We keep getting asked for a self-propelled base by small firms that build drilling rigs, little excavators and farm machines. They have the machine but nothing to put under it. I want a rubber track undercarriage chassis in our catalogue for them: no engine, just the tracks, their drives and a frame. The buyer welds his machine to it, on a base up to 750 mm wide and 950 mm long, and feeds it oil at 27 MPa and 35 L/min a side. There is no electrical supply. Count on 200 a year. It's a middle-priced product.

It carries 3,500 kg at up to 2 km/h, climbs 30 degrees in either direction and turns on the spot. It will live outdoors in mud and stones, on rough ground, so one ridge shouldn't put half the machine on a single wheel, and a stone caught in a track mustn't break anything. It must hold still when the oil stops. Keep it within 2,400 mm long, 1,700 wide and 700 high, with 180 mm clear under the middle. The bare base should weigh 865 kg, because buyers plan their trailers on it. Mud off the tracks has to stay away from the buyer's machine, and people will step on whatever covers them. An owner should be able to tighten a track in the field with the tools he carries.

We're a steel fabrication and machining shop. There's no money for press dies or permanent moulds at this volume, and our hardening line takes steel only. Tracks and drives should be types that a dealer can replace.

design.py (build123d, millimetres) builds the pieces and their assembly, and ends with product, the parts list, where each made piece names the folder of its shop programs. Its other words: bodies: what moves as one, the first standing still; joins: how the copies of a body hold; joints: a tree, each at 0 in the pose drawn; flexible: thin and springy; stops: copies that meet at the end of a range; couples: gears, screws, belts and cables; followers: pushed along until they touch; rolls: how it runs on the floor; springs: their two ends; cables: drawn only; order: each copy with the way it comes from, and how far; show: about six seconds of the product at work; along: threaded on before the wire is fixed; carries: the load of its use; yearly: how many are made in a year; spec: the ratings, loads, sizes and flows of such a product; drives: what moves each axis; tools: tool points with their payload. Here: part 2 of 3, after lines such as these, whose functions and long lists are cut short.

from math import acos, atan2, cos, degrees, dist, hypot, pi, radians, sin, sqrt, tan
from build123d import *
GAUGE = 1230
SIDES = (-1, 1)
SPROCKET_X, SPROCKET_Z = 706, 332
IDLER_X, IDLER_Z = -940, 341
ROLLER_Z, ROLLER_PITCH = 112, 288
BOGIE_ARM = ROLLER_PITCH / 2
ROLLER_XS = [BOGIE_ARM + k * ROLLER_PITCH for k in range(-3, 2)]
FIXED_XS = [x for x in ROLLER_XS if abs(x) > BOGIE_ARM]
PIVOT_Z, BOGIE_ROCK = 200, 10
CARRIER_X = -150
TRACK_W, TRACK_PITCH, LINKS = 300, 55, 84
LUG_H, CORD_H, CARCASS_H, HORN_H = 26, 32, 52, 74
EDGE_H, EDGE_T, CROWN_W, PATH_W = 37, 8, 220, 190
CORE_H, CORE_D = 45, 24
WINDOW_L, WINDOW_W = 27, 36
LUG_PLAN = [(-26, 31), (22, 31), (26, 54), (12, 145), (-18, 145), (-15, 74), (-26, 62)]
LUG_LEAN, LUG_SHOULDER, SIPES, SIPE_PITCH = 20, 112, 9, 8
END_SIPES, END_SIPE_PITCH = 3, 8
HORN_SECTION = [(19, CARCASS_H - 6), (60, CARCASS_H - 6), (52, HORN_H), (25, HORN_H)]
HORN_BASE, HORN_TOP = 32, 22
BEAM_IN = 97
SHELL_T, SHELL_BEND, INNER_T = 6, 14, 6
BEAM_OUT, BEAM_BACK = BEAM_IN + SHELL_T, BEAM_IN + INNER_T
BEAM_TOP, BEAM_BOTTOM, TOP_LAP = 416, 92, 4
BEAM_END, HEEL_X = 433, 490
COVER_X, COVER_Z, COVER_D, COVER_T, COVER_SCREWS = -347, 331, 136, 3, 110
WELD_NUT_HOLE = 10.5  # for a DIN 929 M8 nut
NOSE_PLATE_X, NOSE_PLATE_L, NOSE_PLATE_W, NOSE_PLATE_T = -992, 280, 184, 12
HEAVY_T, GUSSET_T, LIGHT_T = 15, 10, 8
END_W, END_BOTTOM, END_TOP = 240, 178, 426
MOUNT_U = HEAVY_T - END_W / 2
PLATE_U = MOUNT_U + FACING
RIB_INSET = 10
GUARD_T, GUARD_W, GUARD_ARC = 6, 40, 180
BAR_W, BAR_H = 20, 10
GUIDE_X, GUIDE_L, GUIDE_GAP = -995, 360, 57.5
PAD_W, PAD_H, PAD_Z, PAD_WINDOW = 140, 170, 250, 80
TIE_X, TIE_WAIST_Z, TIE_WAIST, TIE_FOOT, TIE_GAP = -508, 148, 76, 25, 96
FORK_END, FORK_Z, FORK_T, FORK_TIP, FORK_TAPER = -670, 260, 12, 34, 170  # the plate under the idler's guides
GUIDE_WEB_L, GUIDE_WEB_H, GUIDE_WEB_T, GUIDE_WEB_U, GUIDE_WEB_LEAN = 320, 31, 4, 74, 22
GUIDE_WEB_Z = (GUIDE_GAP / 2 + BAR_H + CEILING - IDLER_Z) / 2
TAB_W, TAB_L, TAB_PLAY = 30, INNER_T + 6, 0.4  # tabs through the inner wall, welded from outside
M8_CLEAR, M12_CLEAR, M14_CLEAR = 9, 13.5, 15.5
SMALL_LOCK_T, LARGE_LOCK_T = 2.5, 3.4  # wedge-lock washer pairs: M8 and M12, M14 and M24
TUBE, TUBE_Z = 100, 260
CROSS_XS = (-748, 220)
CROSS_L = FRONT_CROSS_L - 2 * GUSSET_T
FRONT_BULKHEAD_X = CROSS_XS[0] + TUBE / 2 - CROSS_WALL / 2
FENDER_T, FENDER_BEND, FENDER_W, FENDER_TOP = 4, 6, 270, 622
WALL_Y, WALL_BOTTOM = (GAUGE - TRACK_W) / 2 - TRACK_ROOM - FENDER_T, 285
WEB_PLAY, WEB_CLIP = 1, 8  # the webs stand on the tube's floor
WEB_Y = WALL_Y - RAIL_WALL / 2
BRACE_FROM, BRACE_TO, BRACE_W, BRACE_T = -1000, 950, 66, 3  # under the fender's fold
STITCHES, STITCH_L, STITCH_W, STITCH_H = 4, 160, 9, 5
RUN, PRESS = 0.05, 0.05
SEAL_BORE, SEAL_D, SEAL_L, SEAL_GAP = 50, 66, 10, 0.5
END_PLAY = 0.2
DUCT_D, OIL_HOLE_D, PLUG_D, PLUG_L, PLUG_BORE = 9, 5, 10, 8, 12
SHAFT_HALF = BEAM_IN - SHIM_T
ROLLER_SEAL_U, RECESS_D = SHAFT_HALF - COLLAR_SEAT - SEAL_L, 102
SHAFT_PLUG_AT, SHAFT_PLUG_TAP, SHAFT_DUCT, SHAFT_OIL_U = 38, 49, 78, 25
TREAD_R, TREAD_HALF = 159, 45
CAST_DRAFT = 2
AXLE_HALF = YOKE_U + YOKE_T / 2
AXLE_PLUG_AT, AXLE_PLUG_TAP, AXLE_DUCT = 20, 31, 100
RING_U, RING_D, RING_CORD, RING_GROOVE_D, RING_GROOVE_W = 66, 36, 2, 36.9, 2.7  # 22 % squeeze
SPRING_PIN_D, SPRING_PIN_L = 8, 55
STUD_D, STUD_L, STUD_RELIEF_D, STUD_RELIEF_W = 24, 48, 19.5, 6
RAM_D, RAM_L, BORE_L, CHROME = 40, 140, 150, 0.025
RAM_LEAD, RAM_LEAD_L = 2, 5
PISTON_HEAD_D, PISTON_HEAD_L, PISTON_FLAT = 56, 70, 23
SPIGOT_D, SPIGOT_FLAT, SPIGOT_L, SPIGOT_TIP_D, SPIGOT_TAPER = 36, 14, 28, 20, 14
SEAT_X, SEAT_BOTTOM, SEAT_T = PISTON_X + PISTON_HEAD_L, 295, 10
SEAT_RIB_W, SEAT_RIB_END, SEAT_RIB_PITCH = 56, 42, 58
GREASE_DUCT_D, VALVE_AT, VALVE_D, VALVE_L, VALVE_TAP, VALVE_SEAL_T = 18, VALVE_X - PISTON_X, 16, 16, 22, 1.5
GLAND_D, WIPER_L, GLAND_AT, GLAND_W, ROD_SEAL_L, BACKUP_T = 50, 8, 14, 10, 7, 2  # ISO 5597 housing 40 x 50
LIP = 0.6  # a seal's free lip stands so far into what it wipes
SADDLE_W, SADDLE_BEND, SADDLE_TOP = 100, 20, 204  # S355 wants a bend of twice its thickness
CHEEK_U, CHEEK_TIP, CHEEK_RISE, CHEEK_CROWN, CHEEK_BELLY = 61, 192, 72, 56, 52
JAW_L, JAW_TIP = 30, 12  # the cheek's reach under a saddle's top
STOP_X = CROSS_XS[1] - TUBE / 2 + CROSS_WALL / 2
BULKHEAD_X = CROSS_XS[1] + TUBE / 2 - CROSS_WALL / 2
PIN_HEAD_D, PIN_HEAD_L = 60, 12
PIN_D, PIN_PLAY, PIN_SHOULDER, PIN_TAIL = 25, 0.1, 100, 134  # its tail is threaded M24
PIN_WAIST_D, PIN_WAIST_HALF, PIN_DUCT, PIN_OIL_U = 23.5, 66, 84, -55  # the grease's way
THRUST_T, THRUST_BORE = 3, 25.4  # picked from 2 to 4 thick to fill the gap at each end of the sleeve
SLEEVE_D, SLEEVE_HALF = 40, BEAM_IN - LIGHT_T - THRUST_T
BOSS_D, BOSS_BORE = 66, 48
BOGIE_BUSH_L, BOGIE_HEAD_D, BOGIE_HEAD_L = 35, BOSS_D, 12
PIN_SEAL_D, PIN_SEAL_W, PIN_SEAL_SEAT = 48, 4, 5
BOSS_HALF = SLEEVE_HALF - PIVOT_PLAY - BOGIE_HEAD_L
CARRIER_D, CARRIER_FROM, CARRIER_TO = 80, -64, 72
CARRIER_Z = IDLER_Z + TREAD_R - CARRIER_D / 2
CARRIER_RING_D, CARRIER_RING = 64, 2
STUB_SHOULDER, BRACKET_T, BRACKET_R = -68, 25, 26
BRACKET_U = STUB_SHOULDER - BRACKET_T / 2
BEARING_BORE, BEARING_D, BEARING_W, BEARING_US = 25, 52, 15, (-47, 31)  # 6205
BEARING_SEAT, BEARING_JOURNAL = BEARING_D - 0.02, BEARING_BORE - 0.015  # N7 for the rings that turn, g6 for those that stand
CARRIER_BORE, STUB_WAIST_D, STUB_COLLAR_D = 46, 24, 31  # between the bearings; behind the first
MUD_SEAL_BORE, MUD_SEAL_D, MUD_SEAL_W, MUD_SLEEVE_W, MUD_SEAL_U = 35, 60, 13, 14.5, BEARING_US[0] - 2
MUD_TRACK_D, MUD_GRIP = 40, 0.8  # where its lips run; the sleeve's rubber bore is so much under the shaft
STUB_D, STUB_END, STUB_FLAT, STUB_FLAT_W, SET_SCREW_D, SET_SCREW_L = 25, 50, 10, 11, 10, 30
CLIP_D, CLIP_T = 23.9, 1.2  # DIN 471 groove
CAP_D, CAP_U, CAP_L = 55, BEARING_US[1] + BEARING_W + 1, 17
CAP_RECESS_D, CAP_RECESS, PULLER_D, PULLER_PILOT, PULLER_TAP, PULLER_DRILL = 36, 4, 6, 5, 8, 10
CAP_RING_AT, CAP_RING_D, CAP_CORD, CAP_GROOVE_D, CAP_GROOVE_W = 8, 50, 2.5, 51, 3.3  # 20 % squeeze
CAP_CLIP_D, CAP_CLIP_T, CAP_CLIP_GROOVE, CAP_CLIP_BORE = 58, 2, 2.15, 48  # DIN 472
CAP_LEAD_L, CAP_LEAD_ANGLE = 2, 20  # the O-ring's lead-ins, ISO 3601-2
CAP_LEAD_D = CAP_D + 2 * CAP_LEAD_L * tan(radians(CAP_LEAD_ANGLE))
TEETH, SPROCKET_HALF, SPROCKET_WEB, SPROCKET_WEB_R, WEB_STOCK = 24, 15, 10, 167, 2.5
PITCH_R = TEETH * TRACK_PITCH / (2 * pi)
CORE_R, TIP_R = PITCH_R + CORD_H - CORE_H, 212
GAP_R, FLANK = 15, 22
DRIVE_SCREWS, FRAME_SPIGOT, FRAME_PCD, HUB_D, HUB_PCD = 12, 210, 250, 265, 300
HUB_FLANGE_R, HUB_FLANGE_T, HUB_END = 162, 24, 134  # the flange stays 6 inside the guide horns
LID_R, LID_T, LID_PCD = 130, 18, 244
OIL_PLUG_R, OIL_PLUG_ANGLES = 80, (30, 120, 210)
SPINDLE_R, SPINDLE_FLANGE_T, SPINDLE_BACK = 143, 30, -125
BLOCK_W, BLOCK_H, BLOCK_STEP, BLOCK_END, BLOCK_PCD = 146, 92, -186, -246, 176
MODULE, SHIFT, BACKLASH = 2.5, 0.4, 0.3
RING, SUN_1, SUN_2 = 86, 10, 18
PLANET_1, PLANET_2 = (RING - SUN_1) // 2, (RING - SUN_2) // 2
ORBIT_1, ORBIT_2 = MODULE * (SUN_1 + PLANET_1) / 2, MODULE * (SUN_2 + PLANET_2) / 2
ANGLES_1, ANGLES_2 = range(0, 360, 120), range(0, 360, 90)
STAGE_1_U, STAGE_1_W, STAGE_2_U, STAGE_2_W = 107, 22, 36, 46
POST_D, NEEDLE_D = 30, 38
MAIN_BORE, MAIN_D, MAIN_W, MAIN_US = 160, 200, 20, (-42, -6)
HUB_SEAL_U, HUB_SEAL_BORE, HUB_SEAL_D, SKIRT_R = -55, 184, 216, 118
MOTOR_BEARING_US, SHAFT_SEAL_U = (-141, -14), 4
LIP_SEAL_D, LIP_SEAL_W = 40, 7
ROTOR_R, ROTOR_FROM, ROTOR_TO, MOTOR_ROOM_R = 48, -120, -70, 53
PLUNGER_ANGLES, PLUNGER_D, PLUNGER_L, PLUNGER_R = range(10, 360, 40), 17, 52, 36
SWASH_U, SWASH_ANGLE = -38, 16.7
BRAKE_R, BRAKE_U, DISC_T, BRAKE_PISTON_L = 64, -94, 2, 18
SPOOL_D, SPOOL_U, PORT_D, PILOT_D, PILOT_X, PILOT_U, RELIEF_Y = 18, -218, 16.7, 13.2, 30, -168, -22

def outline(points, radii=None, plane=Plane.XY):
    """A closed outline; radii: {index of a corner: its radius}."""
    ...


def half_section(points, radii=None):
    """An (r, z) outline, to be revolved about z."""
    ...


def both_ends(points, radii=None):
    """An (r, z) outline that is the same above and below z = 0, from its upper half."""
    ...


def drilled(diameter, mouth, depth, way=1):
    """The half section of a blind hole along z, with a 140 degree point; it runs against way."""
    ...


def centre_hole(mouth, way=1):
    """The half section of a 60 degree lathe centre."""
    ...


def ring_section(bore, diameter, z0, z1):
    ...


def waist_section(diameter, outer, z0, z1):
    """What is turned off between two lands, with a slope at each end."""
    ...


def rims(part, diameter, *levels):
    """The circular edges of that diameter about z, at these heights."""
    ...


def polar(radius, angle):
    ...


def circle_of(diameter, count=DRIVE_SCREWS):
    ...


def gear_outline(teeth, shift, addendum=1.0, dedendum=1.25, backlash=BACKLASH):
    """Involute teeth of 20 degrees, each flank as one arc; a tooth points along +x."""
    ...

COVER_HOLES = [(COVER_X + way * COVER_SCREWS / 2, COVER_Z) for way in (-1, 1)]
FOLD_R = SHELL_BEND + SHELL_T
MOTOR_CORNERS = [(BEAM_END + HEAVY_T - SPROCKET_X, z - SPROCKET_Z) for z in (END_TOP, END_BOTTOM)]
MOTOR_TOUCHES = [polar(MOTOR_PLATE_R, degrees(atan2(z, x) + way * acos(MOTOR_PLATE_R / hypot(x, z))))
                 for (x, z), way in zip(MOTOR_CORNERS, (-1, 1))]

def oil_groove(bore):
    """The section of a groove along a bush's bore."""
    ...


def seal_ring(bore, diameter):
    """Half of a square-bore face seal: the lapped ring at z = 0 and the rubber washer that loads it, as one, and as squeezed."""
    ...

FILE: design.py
def make_grease_piston():
    """The tapered spigot finds the seat from anywhere within the yoke's play; its one flat lies on the valve's side."""
    ram, end = RAM_D - RUN - 2 * CHROME, PISTON_HEAD_L + SPIGOT_L
    with BuildPart() as part:
        revolve(half_section([(0, -RAM_L), (ram / 2 - RAM_LEAD, -RAM_L), (ram / 2, RAM_LEAD_L - RAM_L), (ram / 2, 0), (0, 0)]), Axis.Z)
        revolve(ring_section(0, PISTON_HEAD_D, 0, PISTON_HEAD_L), Axis.Z)
        revolve(half_section([(0, PISTON_HEAD_L), (SPIGOT_D / 2, PISTON_HEAD_L), (SPIGOT_D / 2, end - SPIGOT_TAPER), (SPIGOT_TIP_D / 2, end), (0, end)]),
                Axis.Z)
        chamfer(rims(part.part, PISTON_HEAD_D, 0, PISTON_HEAD_L), 1)
        revolve(drilled(GREASE_DUCT_D, -RAM_L, RAM_L + VALVE_AT + VALVE_D / 2, -1), Axis.Z, mode=Mode.SUBTRACT)
        with Locations((SPIGOT_FLAT, 0, PISTON_HEAD_L)):
            Box(SPIGOT_D, SPIGOT_D, SPIGOT_L, align=(Align.MIN, Align.CENTER, Align.MIN), mode=Mode.SUBTRACT)
        with Locations(Plane.YZ.offset(PISTON_FLAT)), Locations((0, VALVE_AT)):
            Box(PISTON_HEAD_D, 28, 10, align=(Align.CENTER, Align.CENTER, Align.MIN), mode=Mode.SUBTRACT)
            Hole(14.5 / 2, PISTON_FLAT)
            Hole(VALVE_D / 2, VALVE_TAP)
    return part.part


def make_piston_seal():
    """A U-cup that opens toward the grease; its lips are drawn free."""
    inner, outer = RAM_D / 2, GLAND_D / 2
    with BuildPart() as part:
        revolve(half_section([(inner, 0), (outer, 0), (outer + LIP, -ROD_SEAL_L), (outer - 1, -ROD_SEAL_L), ((inner + outer) / 2, -ROD_SEAL_L / 2),
                              (inner + 1, -ROD_SEAL_L), (inner - LIP, -ROD_SEAL_L)]), Axis.Z)
    return part.part


def make_wiper():
    """Its case is drawn as pressed in, and its lip free."""
    inner, outer = RAM_D / 2, GLAND_D / 2
    with BuildPart() as part:
        revolve(half_section([(inner + 1, -WIPER_L), (outer, -WIPER_L), (outer, -3), (inner + 2.5, -3), (inner + 1, -0.5), (inner - LIP, -0.5),
                              (inner, -3)]), Axis.Z)
    return part.part


def make_backup_ring():
    """It keeps the seal out of the gap when a full recoil puts 40 MPa on the grease."""
    with BuildPart() as part:
        revolve(ring_section(RAM_D, GLAND_D, -BACKUP_T, 0), Axis.Z, 358)
    return part.part


def make_valve_seal():
    return washer(16.7, 24, VALVE_SEAL_T)


def nipple(thread, length, across_flats, high):
    """A hexagon body with a DIN 71412 grease head."""
    with BuildPart() as part:
        revolve(half_section([(1, -length), (thread / 2, -length), (thread / 2, high), (2.5, high + 2), (2.5, high + 5),
                              (3.25, high + 7), (2, high + 10), (1, high + 10)]), Axis.Z)
        with BuildSketch():
            RegularPolygon(across_flats / 2, 6, major_radius=False)
            Circle(1, mode=Mode.SUBTRACT)
        extrude(amount=high)
    return part.part


def make_grease_valve():
    return nipple(VALVE_D, VALVE_L, 24, 28)


def make_grease_nipple():
    return nipple(10, 6, 11, 5)


# ---------------------------------------------------------------- bogie

def make_saddle():
    """Bent over a roller, whose axis is y."""
    top, bottom, outer = SADDLE_TOP - ROLLER_Z, BEAM_BOTTOM - ROLLER_Z, BEAM_IN + GUSSET_T
    half = [(outer, top), (outer, bottom), (BEAM_IN, bottom), (BEAM_IN, top - GUSSET_T)]
    radii = {0: SADDLE_BEND + GUSSET_T, 3: SADDLE_BEND, 4: SADDLE_BEND, 7: SADDLE_BEND + GUSSET_T}
    with BuildPart() as part:
        extrude(outline(half + [(-y, z) for y, z in reversed(half)], radii, Plane.YZ), SADDLE_W / 2, both=True)
        fillet(edges().filter_by(Axis.Y).group_by(Axis.Z)[0], 5)
        with Locations(Plane.XZ):
            Hole(M14_CLEAR / 2)
    return part.part


def make_bogie_cheek():
    """Its top edges slope by the rocking angle, so that they meet the stop plates flat. Each saddle's top lies in a slot, welded all round."""
    seat, foot = SADDLE_TOP - PIVOT_Z, BOGIE_ARM - SADDLE_W / 2 - TAB_PLAY
    jaw_end, jaw_top = foot + JAW_L, seat - GUSSET_T - TAB_PLAY
    peak, slope = CHEEK_RISE / cos(radians(BOGIE_ROCK)), tan(radians(BOGIE_ROCK))
    half = [((peak - CHEEK_CROWN) / slope, CHEEK_CROWN), (CHEEK_TIP, peak - CHEEK_TIP * slope), (CHEEK_TIP, seat), (foot, seat),
            (foot, jaw_top), (jaw_end, jaw_top), (jaw_end, jaw_top - JAW_TIP)]
    radii = {1: 8, 5: 2, 6: 5, 7: CHEEK_BELLY, 8: 5, 9: 2, 13: 8}
    with BuildPart() as part:
        extrude(outline(half + [(0, -CHEEK_BELLY)] + [(-x, z) for x, z in reversed(half)], radii), GUSSET_T / 2, both=True)
        Hole(BOSS_D / 2)
    return part.part


def make_bogie_boss():
    with BuildPart() as part:
        revolve(ring_section(BOSS_BORE, BOSS_D - 0.1, -BOSS_HALF, BOSS_HALF), Axis.Z)
        chamfer(edges().filter_by(GeomType.CIRCLE), 1)
    return part.part


def make_bogie_bush():
    """Its head holds a dust seal and bears on the thrust washer; a groove leads the grease along the bore."""
    bore, body = SLEEVE_D + PRESS, BOSS_BORE + PRESS
    with BuildPart() as part:
        revolve(ring_section(bore, body, -BOGIE_BUSH_L, 0), Axis.Z)
        revolve(ring_section(bore, BOGIE_HEAD_D, 0, BOGIE_HEAD_L), Axis.Z)
        with Locations((0, 0, BOGIE_HEAD_L)):
            Hole(PIN_SEAL_D / 2, PIN_SEAL_SEAT)
        chamfer(rims(part.part, body, -BOGIE_BUSH_L) + rims(part.part, bore, -BOGIE_BUSH_L) + rims(part.part, PIN_SEAL_D, BOGIE_HEAD_L), 0.5)
        extrude(oil_groove(bore), BOGIE_BUSH_L, both=True, mode=Mode.SUBTRACT)
    return part.part


def make_pin_seal():
    """Its case is drawn as pressed in, and its lip free; the lip points outward, so that old grease can pass it."""
    inner, outer = SLEEVE_D / 2, PIN_SEAL_D / 2
    with BuildPart() as part:
        revolve(half_section([(inner + 0.5, 0), (outer, 0), (outer, PIN_SEAL_W), (inner - LIP, PIN_SEAL_W), (inner - LIP, PIN_SEAL_W - 1)]), Axis.Z)
    return part.part


def make_thrust_washer():
    """It is centred on the pin, and clamped between sleeve and doubler."""
    with BuildPart() as part:
        with BuildSketch():
            Circle(BOSS_D / 2)
            Circle(THRUST_BORE / 2, mode=Mode.SUBTRACT)
        extrude(amount=THRUST_T)
    return part.part


def make_bogie_pin():
    """Its nut draws both walls against the sleeve with 100 kN (450 N m on a ring spanner from below), so that they share the bogie's side load.
    Grease goes in at the tail, and along the waist to the sleeve's cross hole."""
    shank, head_end = PIN_D - PIN_PLAY, BEAM_OUT + PIN_HEAD_L
    with BuildPart() as part:
        revolve(ring_section(0, STUD_D, -PIN_TAIL, -PIN_SHOULDER), Axis.Z)
        revolve(ring_section(0, shank, -PIN_SHOULDER, BEAM_OUT), Axis.Z)
        revolve(ring_section(0, PIN_HEAD_D, BEAM_OUT, head_end), Axis.Z)
        revolve(ring_section(STUD_RELIEF_D, PIN_D, -PIN_SHOULDER - STUD_RELIEF_W, -PIN_SHOULDER), Axis.Z, mode=Mode.SUBTRACT)
        revolve(waist_section(PIN_WAIST_D, shank, -PIN_WAIST_HALF, PIN_WAIST_HALF), Axis.Z, mode=Mode.SUBTRACT)
        chamfer(rims(part.part, STUD_D, -PIN_TAIL) + rims(part.part, PIN_HEAD_D, head_end), 1.5)
        chamfer(rims(part.part, shank, -PIN_SHOULDER), 0.4)
        revolve(drilled(DUCT_D, -PIN_TAIL, PIN_DUCT, -1), Axis.Z, mode=Mode.SUBTRACT)
        revolve(ring_section(0, 10, -PIN_TAIL, 10 - PIN_TAIL), Axis.Z, mode=Mode.SUBTRACT)
        with Locations(Plane.XZ.offset(PIN_D / 2)), Locations((0, PIN_OIL_U)):
            Hole(OIL_HOLE_D / 2, PIN_D / 2)
    return part.part


def make_bogie_sleeve():
    """The bogie's journal, and the strut between the beam's walls; its length sets the bogie's end play."""
    journal = SLEEVE_D - RUN
    with BuildPart() as part:
        revolve(ring_section(PIN_D, journal, -SLEEVE_HALF, SLEEVE_HALF), Axis.Z)
        chamfer(edges().filter_by(GeomType.CIRCLE), 0.5)
        with Locations(Plane.XZ):
            Hole(OIL_HOLE_D / 2)
    return part.part


# ---------------------------------------------------------------- carrier roller

CLIP_U = BEARING_US[1] + BEARING_W + END_PLAY
CAP_CLIP_U = CAP_U + CAP_L
STUB_WAIST = (BEARING_US[0] + BEARING_W + 1, BEARING_US[1] - 1)
STUB_TIP = STUB_SHOULDER - BRACKET_T


def make_carrier_shell():
    """Each bearing is pressed in from its own end, against a shoulder; the bores for seal and cap are wider than its seat."""
    shoulders, mouth = (BEARING_US[0] + BEARING_W, BEARING_US[1]), CARRIER_TO - CARRIER_RING
    with BuildPart() as part:
        revolve(ring_section(CARRIER_BORE, CARRIER_D, CARRIER_FROM, CARRIER_TO), Axis.Z)
        for diameter, start, end in ((MUD_SEAL_D, CARRIER_FROM, MUD_SEAL_U), (BEARING_SEAT, MUD_SEAL_U, shoulders[0]),
                                     (BEARING_SEAT, shoulders[1], CAP_U), (CAP_D, CAP_U, mouth), (CARRIER_RING_D, mouth, CARRIER_TO),
                                     (CAP_CLIP_D, CAP_CLIP_U, CAP_CLIP_U + CAP_CLIP_GROOVE)):
            revolve(ring_section(0, diameter, start, end), Axis.Z, mode=Mode.SUBTRACT)
        chamfer(rims(part.part, CARRIER_D, CARRIER_FROM, CARRIER_TO), 3)
        # The cap's O-ring is led into the bore at its mouth, and again behind the circlip's groove.
        for edge in (mouth, CAP_CLIP_U):
            revolve(half_section([(CAP_D / 2, edge - CAP_LEAD_L), (CAP_LEAD_D / 2, edge), (CAP_D / 2, edge)]), Axis.Z, mode=Mode.SUBTRACT)
        chamfer(rims(part.part, MUD_SEAL_D, CARRIER_FROM), 1)
        chamfer(rims(part.part, BEARING_SEAT, MUD_SEAL_U, CAP_U), 0.4)
    return part.part


def make_carrier_shaft():
    """It slides through both bearings, and floats 0.2 between its collar and the circlip.
    The set screw bears in a notch of the stub, which can then neither turn nor walk out."""
    stub = STUB_D - RUN
    with BuildPart() as part:
        for diameter, start, end in ((stub, STUB_TIP, STUB_SHOULDER), (MUD_SEAL_BORE, STUB_SHOULDER, MUD_SEAL_U),
                                     (STUB_COLLAR_D, MUD_SEAL_U, BEARING_US[0]), (BEARING_JOURNAL, BEARING_US[0], STUB_END)):
            revolve(ring_section(0, diameter, start, end), Axis.Z)
        revolve(waist_section(STUB_WAIST_D, BEARING_JOURNAL, *STUB_WAIST), Axis.Z, mode=Mode.SUBTRACT)
        revolve(ring_section(CLIP_D, STUB_COLLAR_D, CLIP_U, CLIP_U + CLIP_T + 0.1), Axis.Z, mode=Mode.SUBTRACT)
        revolve(centre_hole(STUB_END), Axis.Z, mode=Mode.SUBTRACT)
        chamfer(rims(part.part, stub, STUB_TIP) + rims(part.part, MUD_SEAL_BORE, MUD_SEAL_U), 1)
        chamfer(rims(part.part, BEARING_JOURNAL, STUB_END) + rims(part.part, MUD_SEAL_BORE, STUB_SHOULDER), 0.5)
        with Locations((STUB_FLAT, 0, BRACKET_U)):
            Box(STUB_D, STUB_D, STUB_FLAT_W, align=(Align.MIN, Align.CENTER, Align.CENTER), mode=Mode.SUBTRACT)
    return part.part


def make_carrier_cap():
    """It slides in on an O-ring, and is drawn out by a screw in its blind hole."""
    body = CAP_D - 2 * RUN
    with BuildPart() as part:
        revolve(ring_section(0, body, 0, CAP_L), Axis.Z)
        chamfer(edges().filter_by(GeomType.CIRCLE), 0.4)
        revolve(ring_section(CAP_GROOVE_D, CAP_D, CAP_RING_AT - CAP_GROOVE_W / 2, CAP_RING_AT + CAP_GROOVE_W / 2), Axis.Z, mode=Mode.SUBTRACT)
        Hole(CAP_RECESS_D / 2, CAP_RECESS)
        revolve(drilled(PULLER_PILOT, CAP_L, PULLER_DRILL), Axis.Z, mode=Mode.SUBTRACT)
        with Locations((0, 0, CAP_L)):
            Hole(PULLER_D / 2, PULLER_TAP)
    return part.part


# ---------------------------------------------------------------- sprocket and track

def tooth_gap(z):
    """The bed of one track core, opened by the casting's draft at height z."""
    r = GAP_R + abs(z) * tan(radians(CAST_DRAFT))
    x, y = polar(r, 90 + FLANK)
    centre = CORE_R - CORE_D / 2 + GAP_R
    reach = TIP_R + 5 - centre - x
    with BuildSketch(Plane.XY.offset(z)) as sketch:
        with BuildLine():
            mouth = y + reach * tan(radians(FLANK))
            Polyline((centre + x, y), (TIP_R + 5, mouth), (TIP_R + 5, -mouth), (centre + x, -y))
            ThreePointArc((centre + x, -y), (centre - r, 0), (centre + x, y))
        make_face()
    return sketch.sketch


def sprocket_casting(bore_r):
    slope, web_half = tan(radians(CAST_DRAFT)), SPROCKET_WEB + WEB_STOCK
    with BuildPart() as part:
        revolve(both_ends([(bore_r, 0), (bore_r + web_half * slope, web_half), (SPROCKET_WEB_R + 1, web_half), (SPROCKET_WEB_R + 6, SPROCKET_HALF),
                           (CORE_R, SPROCKET_HALF), (TIP_R - SPROCKET_HALF * slope, SPROCKET_HALF - 4), (TIP_R, 0)], {3: 6}), Axis.Z)
        gap = loft([tooth_gap(z) for z in (-SPROCKET_HALF - 1, 0, SPROCKET_HALF + 1)], ruled=True, mode=Mode.PRIVATE)
        with PolarLocations(0, TEETH, start_angle=180 / TEETH):
            add(gap, mode=Mode.SUBTRACT)
    return part.part


def make_sprocket():
    with BuildPart() as part:
        add(sprocket_casting(HUB_D / 2 - 3))
        for way in (-1, 1):
            revolve(ring_section(0, 2 * SPROCKET_WEB_R, way * SPROCKET_WEB, way * SPROCKET_HALF), Axis.Z, mode=Mode.SUBTRACT)
        Hole(HUB_D / 2)
        chamfer(rims(part.part, HUB_D, -SPROCKET_WEB, SPROCKET_WEB), 1)
        with Locations(circle_of(HUB_PCD)):
            Hole(M14_CLEAR / 2)
    return part.part


def track_path():
    """The line of the cords: from the back of the sprocket over the top, round the idler and under the rollers."""
    wheels = [((SPROCKET_X, SPROCKET_Z), PITCH_R), ((IDLER_X, IDLER_Z), TREAD_R + HORN_H - CORD_H),
              ((ROLLER_XS[0], ROLLER_Z), ROLLER_Z - CORD_H), ((ROLLER_XS[-1], ROLLER_Z), ROLLER_Z - CORD_H)]
    wheels.append(wheels[0])
    leave = [degrees(atan2(b[1] - a[1], b[0] - a[0]) - acos((ra - rb) / dist(a, b))) % 360
             for (a, ra), (b, rb) in zip(wheels, wheels[1:])] + [360]
    pieces, at, last = [], 0, None
    for (centre, r), to in zip(wheels, leave):
        arc = [Vector(centre[0] + x, 0, centre[1] + z) for x, z in (polar(r, a) for a in (at, (at + to) / 2, to))]
        pieces += [Edge.make_line(last, arc[0])] if last else []
        pieces.append(Edge.make_three_point_arc(*arc))
        at, last = to, arc[-1]
    return pieces


def track_station(path, run):
    """A frame on the lug tops, so far along the cords: x along the track, z inward."""
    run %= sum(piece.length for piece in path)
    for piece in path:
        if run <= piece.length:
            ahead = piece.tangent_at(run / piece.length)
            inward = ahead.cross(Vector(0, 1, 0))
            return Plane(piece.position_at(run / piece.length) - inward * CORD_H, x_dir=ahead, z_dir=inward).location
        run -= piece.length


def tread_lug():
    """A stepped block with leaning flanks, whose outer end slopes down to the track's edge."""
    high, inner, edge = EDGE_H + 4, WINDOW_W / 2 + 2, TRACK_W / 2 - 2
    with BuildPart() as part:
        extrude(outline(LUG_PLAN), high, dir=(0, 0, 1))
        draft(faces().filter_by(Axis.Z, reverse=True), Plane.XY, -LUG_LEAN)
        extrude(outline([(inner, 0), (LUG_SHOULDER, 0), (edge, EDGE_H), (edge, high), (inner, high)], plane=Plane.YZ), TRACK_PITCH, both=True,
                mode=Mode.INTERSECT)
        with Locations((0, (LUG_SHOULDER + LUG_PLAN[0][1]) / 2, 0)), GridLocations(0, SIPE_PITCH, 1, SIPES):
            Box(2 * TRACK_PITCH, 1.4, 1.4, rotation=(45, 0, 0), mode=Mode.SUBTRACT)
        slope = Plane((0, LUG_SHOULDER, 0), x_dir=(1, 0, 0), z_dir=(0, -EDGE_H, edge - LUG_SHOULDER))
        with Locations(slope), GridLocations(END_SIPE_PITCH, 0, END_SIPES, 1):
            Box(1, 2 * TRACK_PITCH, 1, rotation=(0, 45, 0), mode=Mode.SUBTRACT)
    return part.part


def track_core():
    """What stands out of the rubber: the bar that the sprocket drives, and a guide horn each side."""
    with BuildPart() as part:
        extrude(outline(HORN_SECTION, plane=Plane.YZ), HORN_BASE, both=True)
        mirror(about=Plane.XZ)
        low = HORN_SECTION[0][1]
        extrude(outline([(-HORN_BASE / 2, low), (HORN_BASE / 2, low), (HORN_TOP / 2, HORN_H), (-HORN_TOP / 2, HORN_H)], plane=Plane.XZ),
                TRACK_W, both=True, mode=Mode.INTERSECT)
        with Locations((0, 0, CORE_H)):
            Cylinder(CORE_D / 2, WINDOW_W + 16, rotation=(90, 0, 0))
    return part.part


def make_track():
    path = track_path()
    pitch = sum(piece.length for piece in path) / LINKS
    half = [(CROWN_W / 2, LUG_H), (TRACK_W / 2, EDGE_H), (TRACK_W / 2, EDGE_H + EDGE_T), (PATH_W / 2, CARCASS_H)]
    carcass = track_station(path, 0) * outline(half + [(-y, h) for y, h in reversed(half)], plane=Plane.YZ)
    between = [track_station(path, k * pitch) for k in range(LINKS)]
    links = [track_station(path, (k + 0.5) * pitch) for k in range(LINKS)]
    lugs = [tread_lug(), mirror(tread_lug(), Plane.XZ)]
    core = track_core()
    with BuildPart() as part:
        sweep(carcass, Wire(path))
        with Locations(between):
            with Locations((0, 0, CORD_H)):
                Box(WINDOW_L, WINDOW_W, 2 * CARCASS_H, mode=Mode.SUBTRACT)
            # Flex grooves across the inner face
            with Locations([Pos(0, way * 108, CARCASS_H) * Rot(-way * 5, 0, 0) for way in (-1, 1)]):
                Box(3, 76, 8, mode=Mode.SUBTRACT)
        add([link * core for link in links])
        add([link * lugs[k % 2] for k, link in enumerate(links)])
        split(bisect_by=Plane.XY)
    return part.part

# ---------------------------------------------------------------- travel drive, a bought unit; z is u

def make_drive_spindle():
    """The motor's housing; it carries the hub bearings and the posts of the second stage."""
    flange, journal, nose = MOUNT_U + SPINDLE_FLANGE_T, MAIN_BORE / 2, STAGE_2_U - 2
    skirt, pocket, wall = HUB_SEAL_U - 1, HUB_SEAL_U - SEAL_L, MOTOR_BEARING_US[1]
    with BuildPart() as part:
        revolve(half_section([
            (BRAKE_R, SPINDLE_BACK), (FRAME_SPIGOT / 2 - 1, SPINDLE_BACK), ((FRAME_SPIGOT - RUN) / 2, SPINDLE_BACK + 1),
            ((FRAME_SPIGOT - RUN) / 2, MOUNT_U), (SPINDLE_R, MOUNT_U), (SPINDLE_R, flange), (SKIRT_R - 2, flange), (SKIRT_R - 2, skirt),
            (HUB_SEAL_D / 2, skirt), (HUB_SEAL_D / 2, pocket), (journal + 6, pocket), (journal + 6, MAIN_US[0]), (journal, MAIN_US[0]),
            (journal, nose), (MOTOR_ROOM_R - 10, nose), (MOTOR_ROOM_R - 16, SHAFT_SEAL_U + 10), (LIP_SEAL_D / 2, SHAFT_SEAL_U + 10),
            (LIP_SEAL_D / 2, wall + BEARING_W), (BEARING_D / 2, wall + BEARING_W), (BEARING_D / 2, wall), (MOTOR_ROOM_R, wall),
            (MOTOR_ROOM_R, BRAKE_U + 5 * DISC_T), (BRAKE_R, BRAKE_U + 5 * DISC_T)]), Axis.Z)
        with BuildSketch(Plane.XY.offset(nose)):
            with PolarLocations(ORBIT_2, len(ANGLES_2)):
                Circle(POST_D / 2 - 0.1)
        extrude(amount=STAGE_2_W + 14)
        with Locations([(x, y, MOUNT_U) for x, y in circle_of(FRAME_PCD)]):
            Hole(14 / 2, SPINDLE_FLANGE_T - 2)
        with Locations([(x, y, SPINDLE_BACK) for x, y in BLOCK_SCREWS]):
            Hole(12 / 2, 20)
        with Locations((0, -PLUNGER_R - 4, wall)):
            Hole(9, 22)
    return part.part


BLOCK_SCREWS = [polar(BLOCK_PCD / 2, quarter + angle) for quarter in (0, 180) for angle in (-25, 25, 70, 110)]
BLOCK_FLANGE = SPINDLE_BACK - 12
PORTS = [(way * PLUNGER_R, BLOCK_H / 2, SPOOL_U) for way in (-1, 1)]
PILOTS = [(way * PILOT_X, BLOCK_W / 2 - 3, PILOT_U) for way in (-1, 1)]


def make_valve_block():
    """Working ports G3/8; case drain and speed pilot G1/4."""
    with BuildPart() as part:
        revolve(ring_section(0, FRAME_SPIGOT - 8, BLOCK_FLANGE, SPINDLE_BACK), Axis.Z)
        with BuildSketch(Plane.XY.offset(BLOCK_STEP)):
            RectangleRounded(BLOCK_W - 10, BLOCK_W - 6, 18)
        extrude(amount=BLOCK_FLANGE - BLOCK_STEP)
        with BuildSketch(Plane.XY.offset(BLOCK_END)):
            RectangleRounded(BLOCK_W, BLOCK_H, 8)
        extrude(amount=BLOCK_STEP - BLOCK_END)
        chamfer(faces().sort_by(Axis.Z)[0].edges(), 3)
        with Locations((0, 0, SPINDLE_BACK)):
            Hole(BEARING_D / 2, SPINDLE_BACK - MOTOR_BEARING_US[0])
            with Locations(BLOCK_SCREWS):
                Hole(12 / 2, SPINDLE_BACK - BLOCK_FLANGE)
            with GridLocations(2 * PLUNGER_R, 0, 2, 1):
                Hole(6, SPINDLE_BACK - SPOOL_U)
        with Locations(Plane.YZ), Locations((0, SPOOL_U)):
            Hole(SPOOL_D / 2)
        with Locations(Plane.YZ), Locations((RELIEF_Y, PILOT_U)):
            Hole(6)
        with Locations([Pos(port) * Rot(-90, 0, 0) for port in PORTS]):
            Hole(PORT_D / 2, 14)
            Hole(6, BLOCK_H / 2)
        with Locations([Pos(port) * Rot(-90, 0, 0) for port in PILOTS]):
            Hole(PILOT_D / 2, 14)
            Hole(3, 30)
    return part.part


def hex_plug(diameter, length, across_flats, high):
    with BuildPart() as part:
        with BuildSketch():
            RegularPolygon(across_flats / 2, 6, major_radius=False)
        extrude(amount=high)
        revolve(half_section([(0, 0), (across_flats, 0), (across_flats, high - across_flats / 2 * tan(radians(30))),
                              (across_flats / 2, high), (0, high)]), Axis.Z, mode=Mode.INTERSECT)
        revolve(ring_section(0, diameter, -length, 0), Axis.Z)
    return part.part


def make_port_plug():
    return hex_plug(PORT_D, 12, 22, 8)


def make_pilot_plug():
    return hex_plug(PILOT_D, 12, 17, 7)


def make_spool_cap():
    return hex_plug(SPOOL_D, 12, 32, 12)


def make_relief_valve():
    return hex_plug(12, 40, 22, 14)


def make_counterbalance_spool():
    with BuildPart() as part:
        Cylinder(SPOOL_D / 2, BLOCK_W - 24)
        for z in (-PLUNGER_R, 0, PLUNGER_R):
            revolve(ring_section(10, SPOOL_D, z - 7, z + 7), Axis.Z, mode=Mode.SUBTRACT)
    return part.part


def make_rating_plate():
    with BuildPart() as part:
        with BuildSketch():
            RectangleRounded(36, 66, 3)
        extrude(amount=1)
    return part.part


def make_block_cap():
    with BuildPart() as part:
        revolve(ring_section(0, 44, 0, 4), Axis.Z)
        chamfer(rims(part.part, 44, 4), 1)
    return part.part


def make_valve_plate():
    with BuildPart() as part:
        with BuildSketch(Plane.XY.offset(SPINDLE_BACK)):
            Circle(ROTOR_R)
            Circle(BEARING_D / 2 - 4, mode=Mode.SUBTRACT)
            for middle in (0, 180):
                SlotArc(Edge.make_three_point_arc(*[polar(PLUNGER_R, middle + a) for a in (-60, 0, 60)]), 9, mode=Mode.SUBTRACT)
        extrude(amount=ROTOR_FROM - SPINDLE_BACK)
    return part.part


def make_cylinder_block():
    with BuildPart() as part:
        revolve(ring_section(BEARING_BORE, 2 * ROTOR_R, ROTOR_FROM, ROTOR_TO), Axis.Z)
        with Locations([(*polar(PLUNGER_R, angle), ROTOR_TO) for angle in PLUNGER_ANGLES]):
            Hole(PLUNGER_D / 2, ROTOR_TO - ROTOR_FROM - 6)
            Hole(4.5)
    return part.part


def make_motor_piston():
    r = (PLUNGER_D - RUN) / 2
    with BuildPart() as part:
        revolve(half_section([(0, -12), (5, -12), (5, -PLUNGER_L), (r, -PLUNGER_L), (r, 0), (0, 0)]), Axis.Z)
        Sphere(r, arc_size1=0, align=None)
    return part.part


def piston_reach(angle):
    return SWASH_U + polar(PLUNGER_R, angle)[1] * tan(radians(SWASH_ANGLE)) - (PLUNGER_D - RUN) / 2 / cos(radians(SWASH_ANGLE))


def make_swash_plate():
    with BuildPart() as part:
        revolve(ring_section(BEARING_D - 8, 2 * MOTOR_ROOM_R, ROTOR_TO, MOTOR_BEARING_US[1]), Axis.Z)
        split(bisect_by=Plane.XY.offset(SWASH_U).rotated((SWASH_ANGLE, 0, 0)))
    return part.part


def make_speed_piston():
    with BuildPart() as part:
        revolve(ring_section(0, 18, 0, 20), Axis.Z)
    return part.part


def make_motor_shaft():
    with BuildPart() as part:
        revolve(ring_section(0, BEARING_BORE, MOTOR_BEARING_US[0] + 1, SHAFT_SEAL_U + 12), Axis.Z)
        revolve(ring_section(0, 18, SHAFT_SEAL_U, STAGE_1_U), Axis.Z)
        extrude(Plane.XY.offset(STAGE_1_U) * Rot(0, 0, 180 / SUN_1) * gear_outline(SUN_1, SHIFT, 0.85), STAGE_1_W)
    return part.part


def washer(bore, diameter, thickness):
    with BuildPart() as part:
        revolve(ring_section(bore, diameter, 0, thickness), Axis.Z)
    return part.part


def make_brake_disc():
    return washer(2 * ROTOR_R, 2 * BRAKE_R - 4, DISC_T)


def make_brake_plate():
    return washer(2 * ROTOR_R + 4, 2 * BRAKE_R, DISC_T)


def make_brake_piston():
    return washer(2 * ROTOR_R + 4, 2 * BRAKE_R, BRAKE_PISTON_L)


def make_brake_spring():
    """A stack of disc springs that clamps the brake until pressure lifts its piston."""
    inner, outer, high = ROTOR_R + 3, BRAKE_R, (BRAKE_U - BRAKE_PISTON_L - SPINDLE_BACK) / 2
    with BuildPart() as part:
        revolve(Pos(0, 0, high) * both_ends([(inner, 3), (outer - 2, high), (outer, high), (outer, high - 3), (inner + 3, 0)]), Axis.Z)
    return part.part


def make_shaft_seal():
    return washer(BEARING_BORE, LIP_SEAL_D, LIP_SEAL_W)


def inner_race(bore, diameter, width):
    middle, roller = (bore + diameter) / 2, (diameter - bore) / 4
    with BuildPart() as part:
        revolve(ring_section(bore, middle - roller / 2, 0, width), Axis.Z)
        revolve(ring_section(middle - roller - RUN, middle, 3 - RUN, width - 3 + RUN), Axis.Z, mode=Mode.SUBTRACT)
    return part.part


def outer_race(bore, diameter, width, rollers):
    """With its rollers, which are drawn straight."""
    middle, roller = (bore + diameter) / 2, (diameter - bore) / 4
    with BuildPart() as part:
        revolve(ring_section(middle + roller * 0.8, diameter, 0, width), Axis.Z)
        with Locations((0, 0, width / 2)), PolarLocations(middle / 2, rollers):
            Cylinder(roller / 2, width - 6)
    return part.part


def make_hub_bearing_inner():
    return inner_race(MAIN_BORE, MAIN_D, MAIN_W)


def make_hub_bearing_outer():
    return outer_race(MAIN_BORE, MAIN_D, MAIN_W, 24)


def make_motor_bearing_inner():
    return inner_race(BEARING_BORE, BEARING_D, BEARING_W)


def make_motor_bearing_outer():
    return outer_race(BEARING_BORE, BEARING_D, BEARING_W, 9)


def make_ring_nut():
    with BuildPart() as part:
        revolve(ring_section(MAIN_BORE, MAIN_BORE + 22, 0, 14), Axis.Z)
        with Locations((0, 0, 14)), PolarLocations(MAIN_BORE / 2 + 11, 6):
            Box(8, 12, 16, mode=Mode.SUBTRACT)
    return part.part


def make_hub_seal():
    return seal_ring(HUB_SEAL_BORE, HUB_SEAL_D)


def make_drive_hub():
    """The ring gear of both stages, with the sprocket's flange."""
    back, flange, r = HUB_SEAL_U + 1, -SPROCKET_WEB - HUB_FLANGE_T, (HUB_D - RUN) / 2
    seat, relief, (first, second) = MAIN_D / 2, MODULE * (RING / 2 + 2), MAIN_US
    with BuildPart() as part:
        revolve(half_section([
            (HUB_SEAL_D / 2, back), (SKIRT_R, back), (SKIRT_R, flange), (HUB_FLANGE_R, flange), (HUB_FLANGE_R, -SPROCKET_WEB),
            (r, -SPROCKET_WEB), (r, HUB_END - 2), (r - 2, HUB_END), (relief, HUB_END), (relief, HUB_END - 4), (seat, HUB_END - 4),
            (seat, STAGE_2_U - 2), (relief, STAGE_2_U - 2), (relief, second + MAIN_W), (seat, second + MAIN_W), (seat, second),
            (seat - 5, second), (seat - 5, first + MAIN_W), (seat, first + MAIN_W), (seat, HUB_SEAL_U + SEAL_L),
            (HUB_SEAL_D / 2, HUB_SEAL_U + SEAL_L)]), Axis.Z)
        extrude(Plane.XY.offset(STAGE_2_U - 4) * gear_outline(RING, -SHIFT, 1.25, 0.8, -BACKLASH), HUB_END - STAGE_2_U + 2, mode=Mode.SUBTRACT)
        with Locations([(x, y, -SPROCKET_WEB) for x, y in circle_of(HUB_PCD)]):
            Hole(14 / 2, HUB_FLANGE_T)
        with Locations([(x, y, HUB_END) for x, y in circle_of(LID_PCD)]):
            Hole(10 / 2, 22)
    return part.part


def make_drive_lid():
    face, pilot, thrust = HUB_END + LID_T, MODULE * (RING / 2 + 2), STAGE_1_U + STAGE_1_W + 1 + RUN
    with BuildPart() as part:
        revolve(half_section([(0, thrust), (14, thrust), (18, HUB_END + 6), (ORBIT_1 - 12, HUB_END + 6), (ORBIT_1 - 8, thrust), (ORBIT_1 + 4, thrust),
                              (ORBIT_1 + 6, HUB_END + 6), (pilot - 14, HUB_END + 6), (pilot - 8, HUB_END - 3), (pilot, HUB_END - 3), (pilot, HUB_END),
                              (LID_R, HUB_END), (LID_R, face - 2), (LID_R - 2, face), (0, face)]), Axis.Z)
        with Locations([(x, y, face) for x, y in circle_of(LID_PCD)]):
            CounterBoreHole(10 / 2, 9.5, 10)
        with Locations([(*polar(OIL_PLUG_R, angle), face) for angle in OIL_PLUG_ANGLES]):
            CounterBoreHole(PORT_D / 2, 13, 4)
    return part.part


def make_oil_plug():
    return socket_screw(PORT_D, 8, 22, 4, 8)


def make_lid_screw():
    return socket_screw(10, 25, 16, 10, 8)


def make_block_screw():
    return socket_screw(12, 30, 18, 12, 10)


def planet(teeth, width):
    with BuildPart() as part:
        extrude(gear_outline(teeth, -SHIFT), width)
        Hole(NEEDLE_D / 2)
    return part.part


def make_first_planet():
    return planet(PLANET_1, STAGE_1_W)


def make_second_planet():
    return planet(PLANET_2, STAGE_2_W)


def make_needle_cage():
    return washer(POST_D - 0.1, NEEDLE_D, STAGE_1_W)


def make_planet_carrier():
    """The first stage's carrier, with the second stage's sun."""
    with BuildPart() as part:
        extrude(Plane.XY.offset(STAGE_2_U) * Rot(0, 0, 180 / SUN_2) * gear_outline(SUN_2, SHIFT, 0.9), STAGE_1_U - 11 - STAGE_2_U)
        revolve(ring_section(0, 2 * ORBIT_1 + POST_D + 6, STAGE_1_U - 11, STAGE_1_U - 0.2), Axis.Z)
        with BuildSketch(Plane.XY.offset(STAGE_1_U - 1)):
            with PolarLocations(ORBIT_1, len(ANGLES_1)):
                Circle(POST_D / 2 - 0.1)
        extrude(amount=STAGE_1_W + 2)
        Hole((18 + RUN) / 2)
    return part.part


def make_post_plate():
    with BuildPart() as part:
        with BuildSketch():
            Circle(ORBIT_2 + POST_D / 2 + 8)
            Circle(ORBIT_2 / 2, mode=Mode.SUBTRACT)
            with PolarLocations(ORBIT_2, len(ANGLES_2)):
                Circle(POST_D / 2 - 0.1, mode=Mode.SUBTRACT)
        extrude(amount=12 - RUN)
    return part.part


# ---------------------------------------------------------------- standard parts

def socket_screw(diameter, length, head, high, key):
    with BuildPart() as part:
        revolve(half_section([(0, -length), (diameter / 2 - 0.6, -length), (diameter / 2, 0.6 - length), (diameter / 2, 0), (head / 2, 0),
                              (head / 2, 0.9 * high), (head / 2 - 0.1 * high, high), (0, high)]), Axis.Z)
        with BuildSketch(Plane.XY.offset(high)):
            RegularPolygon(key / 2, 6, major_radius=False)
        extrude(amount=-0.55 * max(high, key), mode=Mode.SUBTRACT)
    return part.part


def nut(diameter, across_flats, high):
    edge = across_flats / 2 * tan(radians(30))
    with BuildPart() as part:
        with BuildSketch():
            RegularPolygon(across_flats / 2, 6, major_radius=False)
        extrude(amount=high)
        revolve(half_section([(0, 0), (across_flats / 2, 0), (across_flats * 0.6, edge / 5), (across_flats * 0.6, high - edge / 5),
                              (across_flats / 2, high), (0, high)]), Axis.Z, mode=Mode.INTERSECT)
        Hole(diameter / 2)
    return part.part


def make_roller_screw():
    return socket_screw(14, 30, 21, 14, 12)


def make_sprocket_screw():
    return socket_screw(14, 45, 21, 14, 12)


def make_motor_screw():
    return socket_screw(14, 40, 21, 14, 12)


def make_yoke_screw():
    return socket_screw(12, 45, 18, 12, 10)


def make_cover_screw():
    return socket_screw(8, 20, 13, 8, 6)


def make_duct_plug():
    """Its 1:16 taper is drawn straight."""
    with BuildPart() as part:
        revolve(half_section([(0, -PLUG_L), (PLUG_D / 2 - 0.6, -PLUG_L), (PLUG_D / 2, 0.6 - PLUG_L), (PLUG_D / 2, 0), (0, 0)]), Axis.Z)
        with BuildSketch():
            RegularPolygon(2.5, 6, major_radius=False)
        extrude(amount=-4, mode=Mode.SUBTRACT)
    return part.part


def make_roller_washer():
    return washer(15.2, 30.7, LARGE_LOCK_T)


def make_drive_washer():
    return washer(15.2, 23, LARGE_LOCK_T)


def make_yoke_washer():
    return washer(13, 19.5, SMALL_LOCK_T)


def make_small_washer():
    return washer(8.7, 13.5, SMALL_LOCK_T)


def make_pin_washer():
    return washer(25.3, 48.5, LARGE_LOCK_T)


def make_weld_nut():
    with BuildPart() as part:
        with BuildSketch():
            RegularPolygon(14 / 2, 6, major_radius=False, rotation=30)
        extrude(amount=6.5)
        revolve(ring_section(0, WELD_NUT_HOLE - 0.2, -0.9, 0), Axis.Z)
        Hole(8 / 2)
    return part.part


def make_spring_washer():
    return washer(25, 44, 4)


def make_spring_nut():
    return nut(STUD_D, 36, 21.5)


def make_lock_nut():
    return nut(STUD_D, 36, 12)


def make_carrier_screw():
    r = SET_SCREW_D / 2
    with BuildPart() as part:
        revolve(half_section([(0, -SET_SCREW_L), (r - 0.6, -SET_SCREW_L), (r, 0.6 - SET_SCREW_L), (r, 0), (0, 0)]), Axis.Z)
        with BuildSketch():
            RegularPolygon(2.5, 6, major_radius=False)
        extrude(amount=-6, mode=Mode.SUBTRACT)
    return part.part


def make_carrier_nut():
    return nut(SET_SCREW_D, 16, 8.4)


def make_bearing_inner():
    return washer(BEARING_BORE, 33.6, BEARING_W)


def make_bearing_outer():
    return washer(34.1, BEARING_D, BEARING_W)


def make_mud_seal_case():
    """The turning half of a cassette seal; its rubber jacket is drawn as squeezed, and its lips, labyrinth and grease lie inside."""
    return washer(MUD_TRACK_D, MUD_SEAL_D, MUD_SEAL_W)


def make_mud_seal_sleeve():
    """The standing half, on which the lips run; its flange covers the case, and its rubber bore is drawn free."""
    bore = MUD_SEAL_BORE - MUD_GRIP
    with BuildPart() as part:
        revolve(ring_section(bore, MUD_TRACK_D - 2 * RUN, 0, MUD_SLEEVE_W), Axis.Z)
        revolve(ring_section(bore, MUD_SEAL_D - 2, MUD_SLEEVE_W - 1, MUD_SLEEVE_W), Axis.Z)
    return part.part


def make_cap_circlip():
    eye_r, eye_d, gap = CAP_CLIP_BORE / 2, 7, 36
    with BuildPart() as part:
        revolve(Rot(0, 0, 90 + gap / 2) * ring_section(CAP_CLIP_BORE, CAP_CLIP_D, 0, CAP_CLIP_T), Axis.Z, 360 - gap)
        eyes = [polar(eye_r, 90 + way * gap / 2) for way in (-1, 1)]
        with Locations(eyes):
            Cylinder(eye_d / 2, CAP_CLIP_T, align=(Align.CENTER, Align.CENTER, Align.MIN))
            Hole(2.5 / 2)
    return part.part


def make_circlip():
    with BuildPart() as part:
        revolve(ring_section(CLIP_D, 30, 0, CLIP_T), Axis.Z, 335)
    return part.part


def make_spring_pin():
    with BuildPart() as part:
        revolve(ring_section(SPRING_PIN_D - 3, SPRING_PIN_D, -SPRING_PIN_L / 2, SPRING_PIN_L / 2), Axis.Z, 345)
    return part.part


def o_ring(bore, cord):
    with BuildPart() as part:
        Torus((bore + cord) / 2, cord / 2)
    return part.part


def make_o_ring():
    return o_ring(RING_D, RING_CORD)


def make_cap_o_ring():
    return o_ring(CAP_RING_D, CAP_CORD)


# ---------------------------------------------------------------- places

def spot(side, x, z, u=0):
    return [x, side * (GAUGE / 2 + u), z]


def axial(side, x, z, u=0, way=1):
    """y up, z along a wheel's axis: outward, or inward for way = -1."""
    return Plane(spot(side, x, z, way * u), x_dir=(-side * way, 0, 0), z_dir=(0, side * way, 0)).location


def upright(side, u, x=0, z=0):
    """For plates that are drawn in (x, z)."""
    return Plane(spot(side, x, z, u), x_dir=(1, 0, 0), z_dir=(0, -1, 0)).location


def inline(side, x, z=IDLER_Z, way=1):
    """x outward, z along the beam: rearward, or forward for way = -1."""
    return Plane(spot(side, x, z), x_dir=(0, side, 0), z_dir=(way, 0, 0)).location


def across(side, x, z=0):
    """For plates that are drawn in (u, z)."""
    return Plane(spot(side, x, z), x_dir=(0, side, 0), z_dir=(side, 0, 0)).location


def level(side, x, z):
    """For plates that are drawn in (x, u)."""
    return Plane(spot(side, x, z), x_dir=(1, 0, 0), z_dir=(0, 0, side)).location


def in_corner(at, ahead, aside):
    """For welds that are the same above and below: x and y point along those of the frame, or against them."""
    return Plane(at, x_dir=(ahead, 0, 0), z_dir=(0, 0, ahead * aside)).location


def in_fold(side):
    """z toward the fender's fold, at 45 degrees."""
    leg = BRACE_W / sqrt(2)
    return Pos((BRACE_FROM + BRACE_TO) / 2, side * (WALL_Y + FENDER_T + leg / 2), FENDER_TOP - FENDER_T - leg / 2) * Rot(45 * side, 0, 0)


def lengthwise(side, x, y, z):
    """y outward, z up."""
    return Pos(x, side * y, z) * Rot(0, 0, 90 - 90 * side)


def along_edge(side, corner, touch):
    """x along an edge of the motor plate, y outward."""
    lean = atan2(touch[1] - corner[1], touch[0] - corner[0])
    inset = RIB_INSET / cos(lean) * (1 if corner[1] > 0 else -1)
    root = spot(side, SPROCKET_X + corner[0] + GUSSET_T / 2 * abs(sin(lean)), SPROCKET_Z + corner[1] - inset, PLATE_U)
    return Plane(root, x_dir=(cos(lean), 0, sin(lean)), z_dir=(-side * sin(lean), 0, side * cos(lean))).location


def drive(side, u=0, x=0, y=0):
    return axial(side, SPROCKET_X, SPROCKET_Z) * Pos(x, y, u)


ENDS = (1, -1)
FLIP = Rot(180, 0, 0)
ROLLERS = [(s, x) for s in SIDES for x in ROLLER_XS]
STITCH_PITCH = (CROSS_XS[1] - CROSS_XS[0] + TUBE - STITCH_L) / (STITCHES - 1)
STITCH_XS = [CROSS_XS[0] + (STITCH_L - TUBE) / 2 + n * STITCH_PITCH for n in range(STITCHES)]


def cheek_of(x, way):
    """The outside of the plate that a roller's screw passes."""
    return BEAM_IN + GUSSET_T if x not in FIXED_XS else BEAM_OUT if way > 0 else BEAM_BACK


def in_mesh(orbit, teeth, angle):
    return Pos(*polar(orbit, angle)) * Rot(0, 0, angle * (1 - RING / teeth))


if __name__ == "__main__":
    piece = {name[5:]: make() for name, make in list(globals().items())
             if name.startswith("make_") and make.__module__ == __name__}
    assembly = Compound(children=[
        Pos(spot(-1, 0, 0)) * piece["left_beam_shell"],  # Left beam shell-1
        Pos(spot(1, 0, 0)) * piece["right_beam_shell"],  # Right beam shell-1
        *[upright(s, -BEAM_IN - INNER_T / 2) * piece["inner_plate"] for s in SIDES],  # Inner plate
        *[Pos(spot(s, 0, BEAM_TOP)) * piece["nose_plate"] for s in SIDES],  # Nose plate
        *[across(s, BEAM_END + HEAVY_T / 2, (END_TOP + END_BOTTOM) / 2) * piece["end_plate"] for s in SIDES],  # End plate
        *[drive(s, PLATE_U - HEAVY_T / 2) * Rot(0, 0, 90 + 90 * s) * piece["motor_plate"] for s in SIDES],  # Motor plate
        *[along_edge(s, *edge) * piece["motor_rib"] for s in SIDES for edge in zip(MOTOR_CORNERS, MOTOR_TOUCHES)],  # Motor rib
        *[upright(s, MOUNT_U - GUARD_W / 2 - 6, SPROCKET_X, SPROCKET_Z) * piece["motor_guard"] for s in SIDES],  # Motor guard
        *[Pos(spot(s, GUIDE_X + GUIDE_L / 2, IDLER_Z + up * (GUIDE_GAP + BAR_H) / 2, way * (BEAM_IN - BAR_W / 2))) * piece["guide_bar"]
          for s in SIDES for way in ENDS for up in ENDS],  # Guide bar
        *[Pos(spot(s, GUIDE_X + GUIDE_WEB_L / 2, IDLER_Z + up * GUIDE_WEB_Z, way * GUIDE_WEB_U)) * Rot(90 + s * way * up * GUIDE_WEB_LEAN, 0, 0)
          * piece["guide_web"] for s in SIDES for way in ENDS for up in ENDS],  # Guide web
        *[Pos(spot(s, 0, FORK_Z)) * piece["fork_plate"] for s in SIDES],  # Fork plate
        *[across(s, way * STOP_X) * piece["bogie_stop"] for s in SIDES for way in ENDS],  # Bogie stop
        *[across(s, BULKHEAD_X) * piece["bulkhead"] for s in SIDES],  # Bulkhead
        *[across(s, FRONT_BULKHEAD_X) * piece["front_bulkhead"] for s in SIDES],  # Front bulkhead
        *[across(s, TIE_X) * piece["wall_tie"] for s in SIDES],  # Wall tie
        *[upright(s, way * (BEAM_IN - LIGHT_T / 2), x, ROLLER_Z) * piece["roller_seat"] for s, x in ROLLERS for way in ENDS],  # Roller seat
        *[upright(s, way * (BEAM_IN - LIGHT_T / 2)) * piece["pivot_doubler"] for s in SIDES for way in ENDS],  # Pivot doubler
        *[across(s, SEAT_X + SEAT_T / 2) * piece["piston_seat"] for s in SIDES],  # Piston seat
        *[level(s, SEAT_X + SEAT_T, IDLER_Z + up * SEAT_RIB_PITCH / 2) * piece["seat_rib"] for s in SIDES for up in ENDS],  # Seat rib
        *[upright(s, -BEAM_BACK - LIGHT_T / 2, CROSS_XS[0], PAD_Z) * piece["front_pad"] for s in SIDES],  # Front pad
        *[upright(s, -BEAM_BACK - LIGHT_T / 2, CROSS_XS[1], PAD_Z) * piece["rear_pad"] for s in SIDES],  # Rear pad
        *[upright(s, BRACKET_U, CARRIER_X, CARRIER_Z) * piece["carrier_bracket"] for s in SIDES],  # Carrier bracket
        Pos(CROSS_XS[0], 0, TUBE_Z) * Rot(0, 0, 90) * piece["front_crossbeam"],  # Front crossbeam-1
        Pos(CROSS_XS[1], 0, TUBE_Z) * Rot(0, 0, 90) * piece["crossbeam"],  # Crossbeam-1
        *[Pos(CROSS_XS[1], s * WEB_Y, TUBE_Z - WEB_PLAY / 2) * Rot(90, 0, 0) * piece["crossbeam_web"] for s in SIDES],  # Crossbeam web
        *[Pos(CROSS_XS[1], s * (CROSS_L + GUSSET_T) / 2, TUBE_Z) * Rot(90, 0, 0) * piece["crossbeam_flange"] for s in SIDES],  # Crossbeam flange
        *[Pos(sum(CROSS_XS) / 2, s * (WALL_Y - TUBE / 2), TUBE_Z) * piece["rail"] for s in SIDES],  # Rail
        Pos(0, -WALL_Y, 0) * piece["left_fender"],  # Left fender-1
        Pos(0, WALL_Y, 0) * piece["right_fender"],  # Right fender-1
        *[in_fold(s) * piece["fender_brace"] for s in SIDES],  # Fender brace
        *[lengthwise(s, x, WALL_Y, TUBE_Z + TUBE / 2) * piece["stitch_weld"] for s in SIDES for x in STITCH_XS],  # Stitch weld
        *[lengthwise(s, NOSE_PLATE_X + NOSE_PLATE_L / 2, GAUGE / 2 + BEAM_OUT - FOLD_R, BEAM_TOP - FOLD_R) * piece["nose_weld"] for s in SIDES],  # Nose weld
        Pos(spot(-1, BEAM_END, 0)) * piece["left_end_weld"],  # Left end weld-1
        Pos(spot(1, BEAM_END, 0)) * piece["right_end_weld"],  # Right end weld-1
        *[in_corner((x + way * TUBE / 2, s * (WALL_Y - TUBE), TUBE_Z), way, s) * piece["rail_weld"]
          for s in SIDES for x, way in zip(CROSS_XS, ENDS)],  # Rail weld
        *[in_corner((x - way * TUBE / 2, s * WALL_Y, (WALL_BOTTOM + TUBE_Z + TUBE / 2) / 2), -way, -s) * piece["wall_weld"]
          for s in SIDES for x, way in zip(CROSS_XS, ENDS)],  # Wall weld
        *[axial(s, COVER_X, COVER_Z, BEAM_OUT) * piece["access_cover"] for s in SIDES],  # Access cover
        *[axial(s, x, z, BEAM_IN) * FLIP * piece["weld_nut"] for s in SIDES for x, z in COVER_HOLES],  # Weld nut
        *[axial(s, x, z, BEAM_OUT + COVER_T) * piece["small_washer"] for s in SIDES for x, z in COVER_HOLES],  # Cover washer
        *[axial(s, x, z, BEAM_OUT + COVER_T + SMALL_LOCK_T) * piece["cover_screw"] for s in SIDES for x, z in COVER_HOLES],  # Cover screw

        *[axial(s, x, ROLLER_Z) * piece["roller_shell"] for s, x in ROLLERS],  # Roller shell
        *[axial(s, x, ROLLER_Z) * piece["roller_shaft"] for s, x in ROLLERS],  # Roller shaft
        *[axial(s, x, ROLLER_Z, cheek_of(x, way), way) * piece["roller_washer"] for s, x in ROLLERS for way in ENDS],  # Roller washer
        *[axial(s, x, ROLLER_Z, cheek_of(x, way) + LARGE_LOCK_T, way) * piece["roller_screw"] for s, x in ROLLERS for way in ENDS],  # Roller screw
        *[axial(s, x, ROLLER_Z, SHAFT_HALF, way) * piece["roller_shim"] for s, x in ROLLERS for way in ENDS],  # Roller shim
        *[axial(s, x, ROLLER_Z, ROLLER_SEAL_U - SEAL_L, way) * piece["wheel_bush"] for s, x in ROLLERS for way in ENDS],  # Wheel bush
        *[axial(s, x, ROLLER_Z, ROLLER_SEAL_U, way) * FLIP * piece["face_seal"] for s, x in ROLLERS for way in ENDS],  # Turning seal ring
        *[axial(s, x, ROLLER_Z, ROLLER_SEAL_U, way) * piece["face_seal"] for s, x in ROLLERS for way in ENDS],  # Standing seal ring
        *[axial(s, x, ROLLER_Z, ROLLER_SEAL_U, way) * piece["seal_collar"] for s, x in ROLLERS for way in ENDS],  # Seal collar
        *[axial(s, x, ROLLER_Z, SHAFT_HALF - SHAFT_PLUG_AT) * piece["duct_plug"] for s, x in ROLLERS],  # Duct plug
        *[axial(s, IDLER_X, IDLER_Z, AXLE_HALF - AXLE_PLUG_AT) * piece["duct_plug"] for s in SIDES],  # Duct plug

        *[axial(s, IDLER_X, IDLER_Z, way=-1) * piece["idler_wheel"] for s in SIDES],  # Idler wheel
        *[axial(s, IDLER_X, IDLER_Z) * piece["idler_axle"] for s in SIDES],  # Idler axle
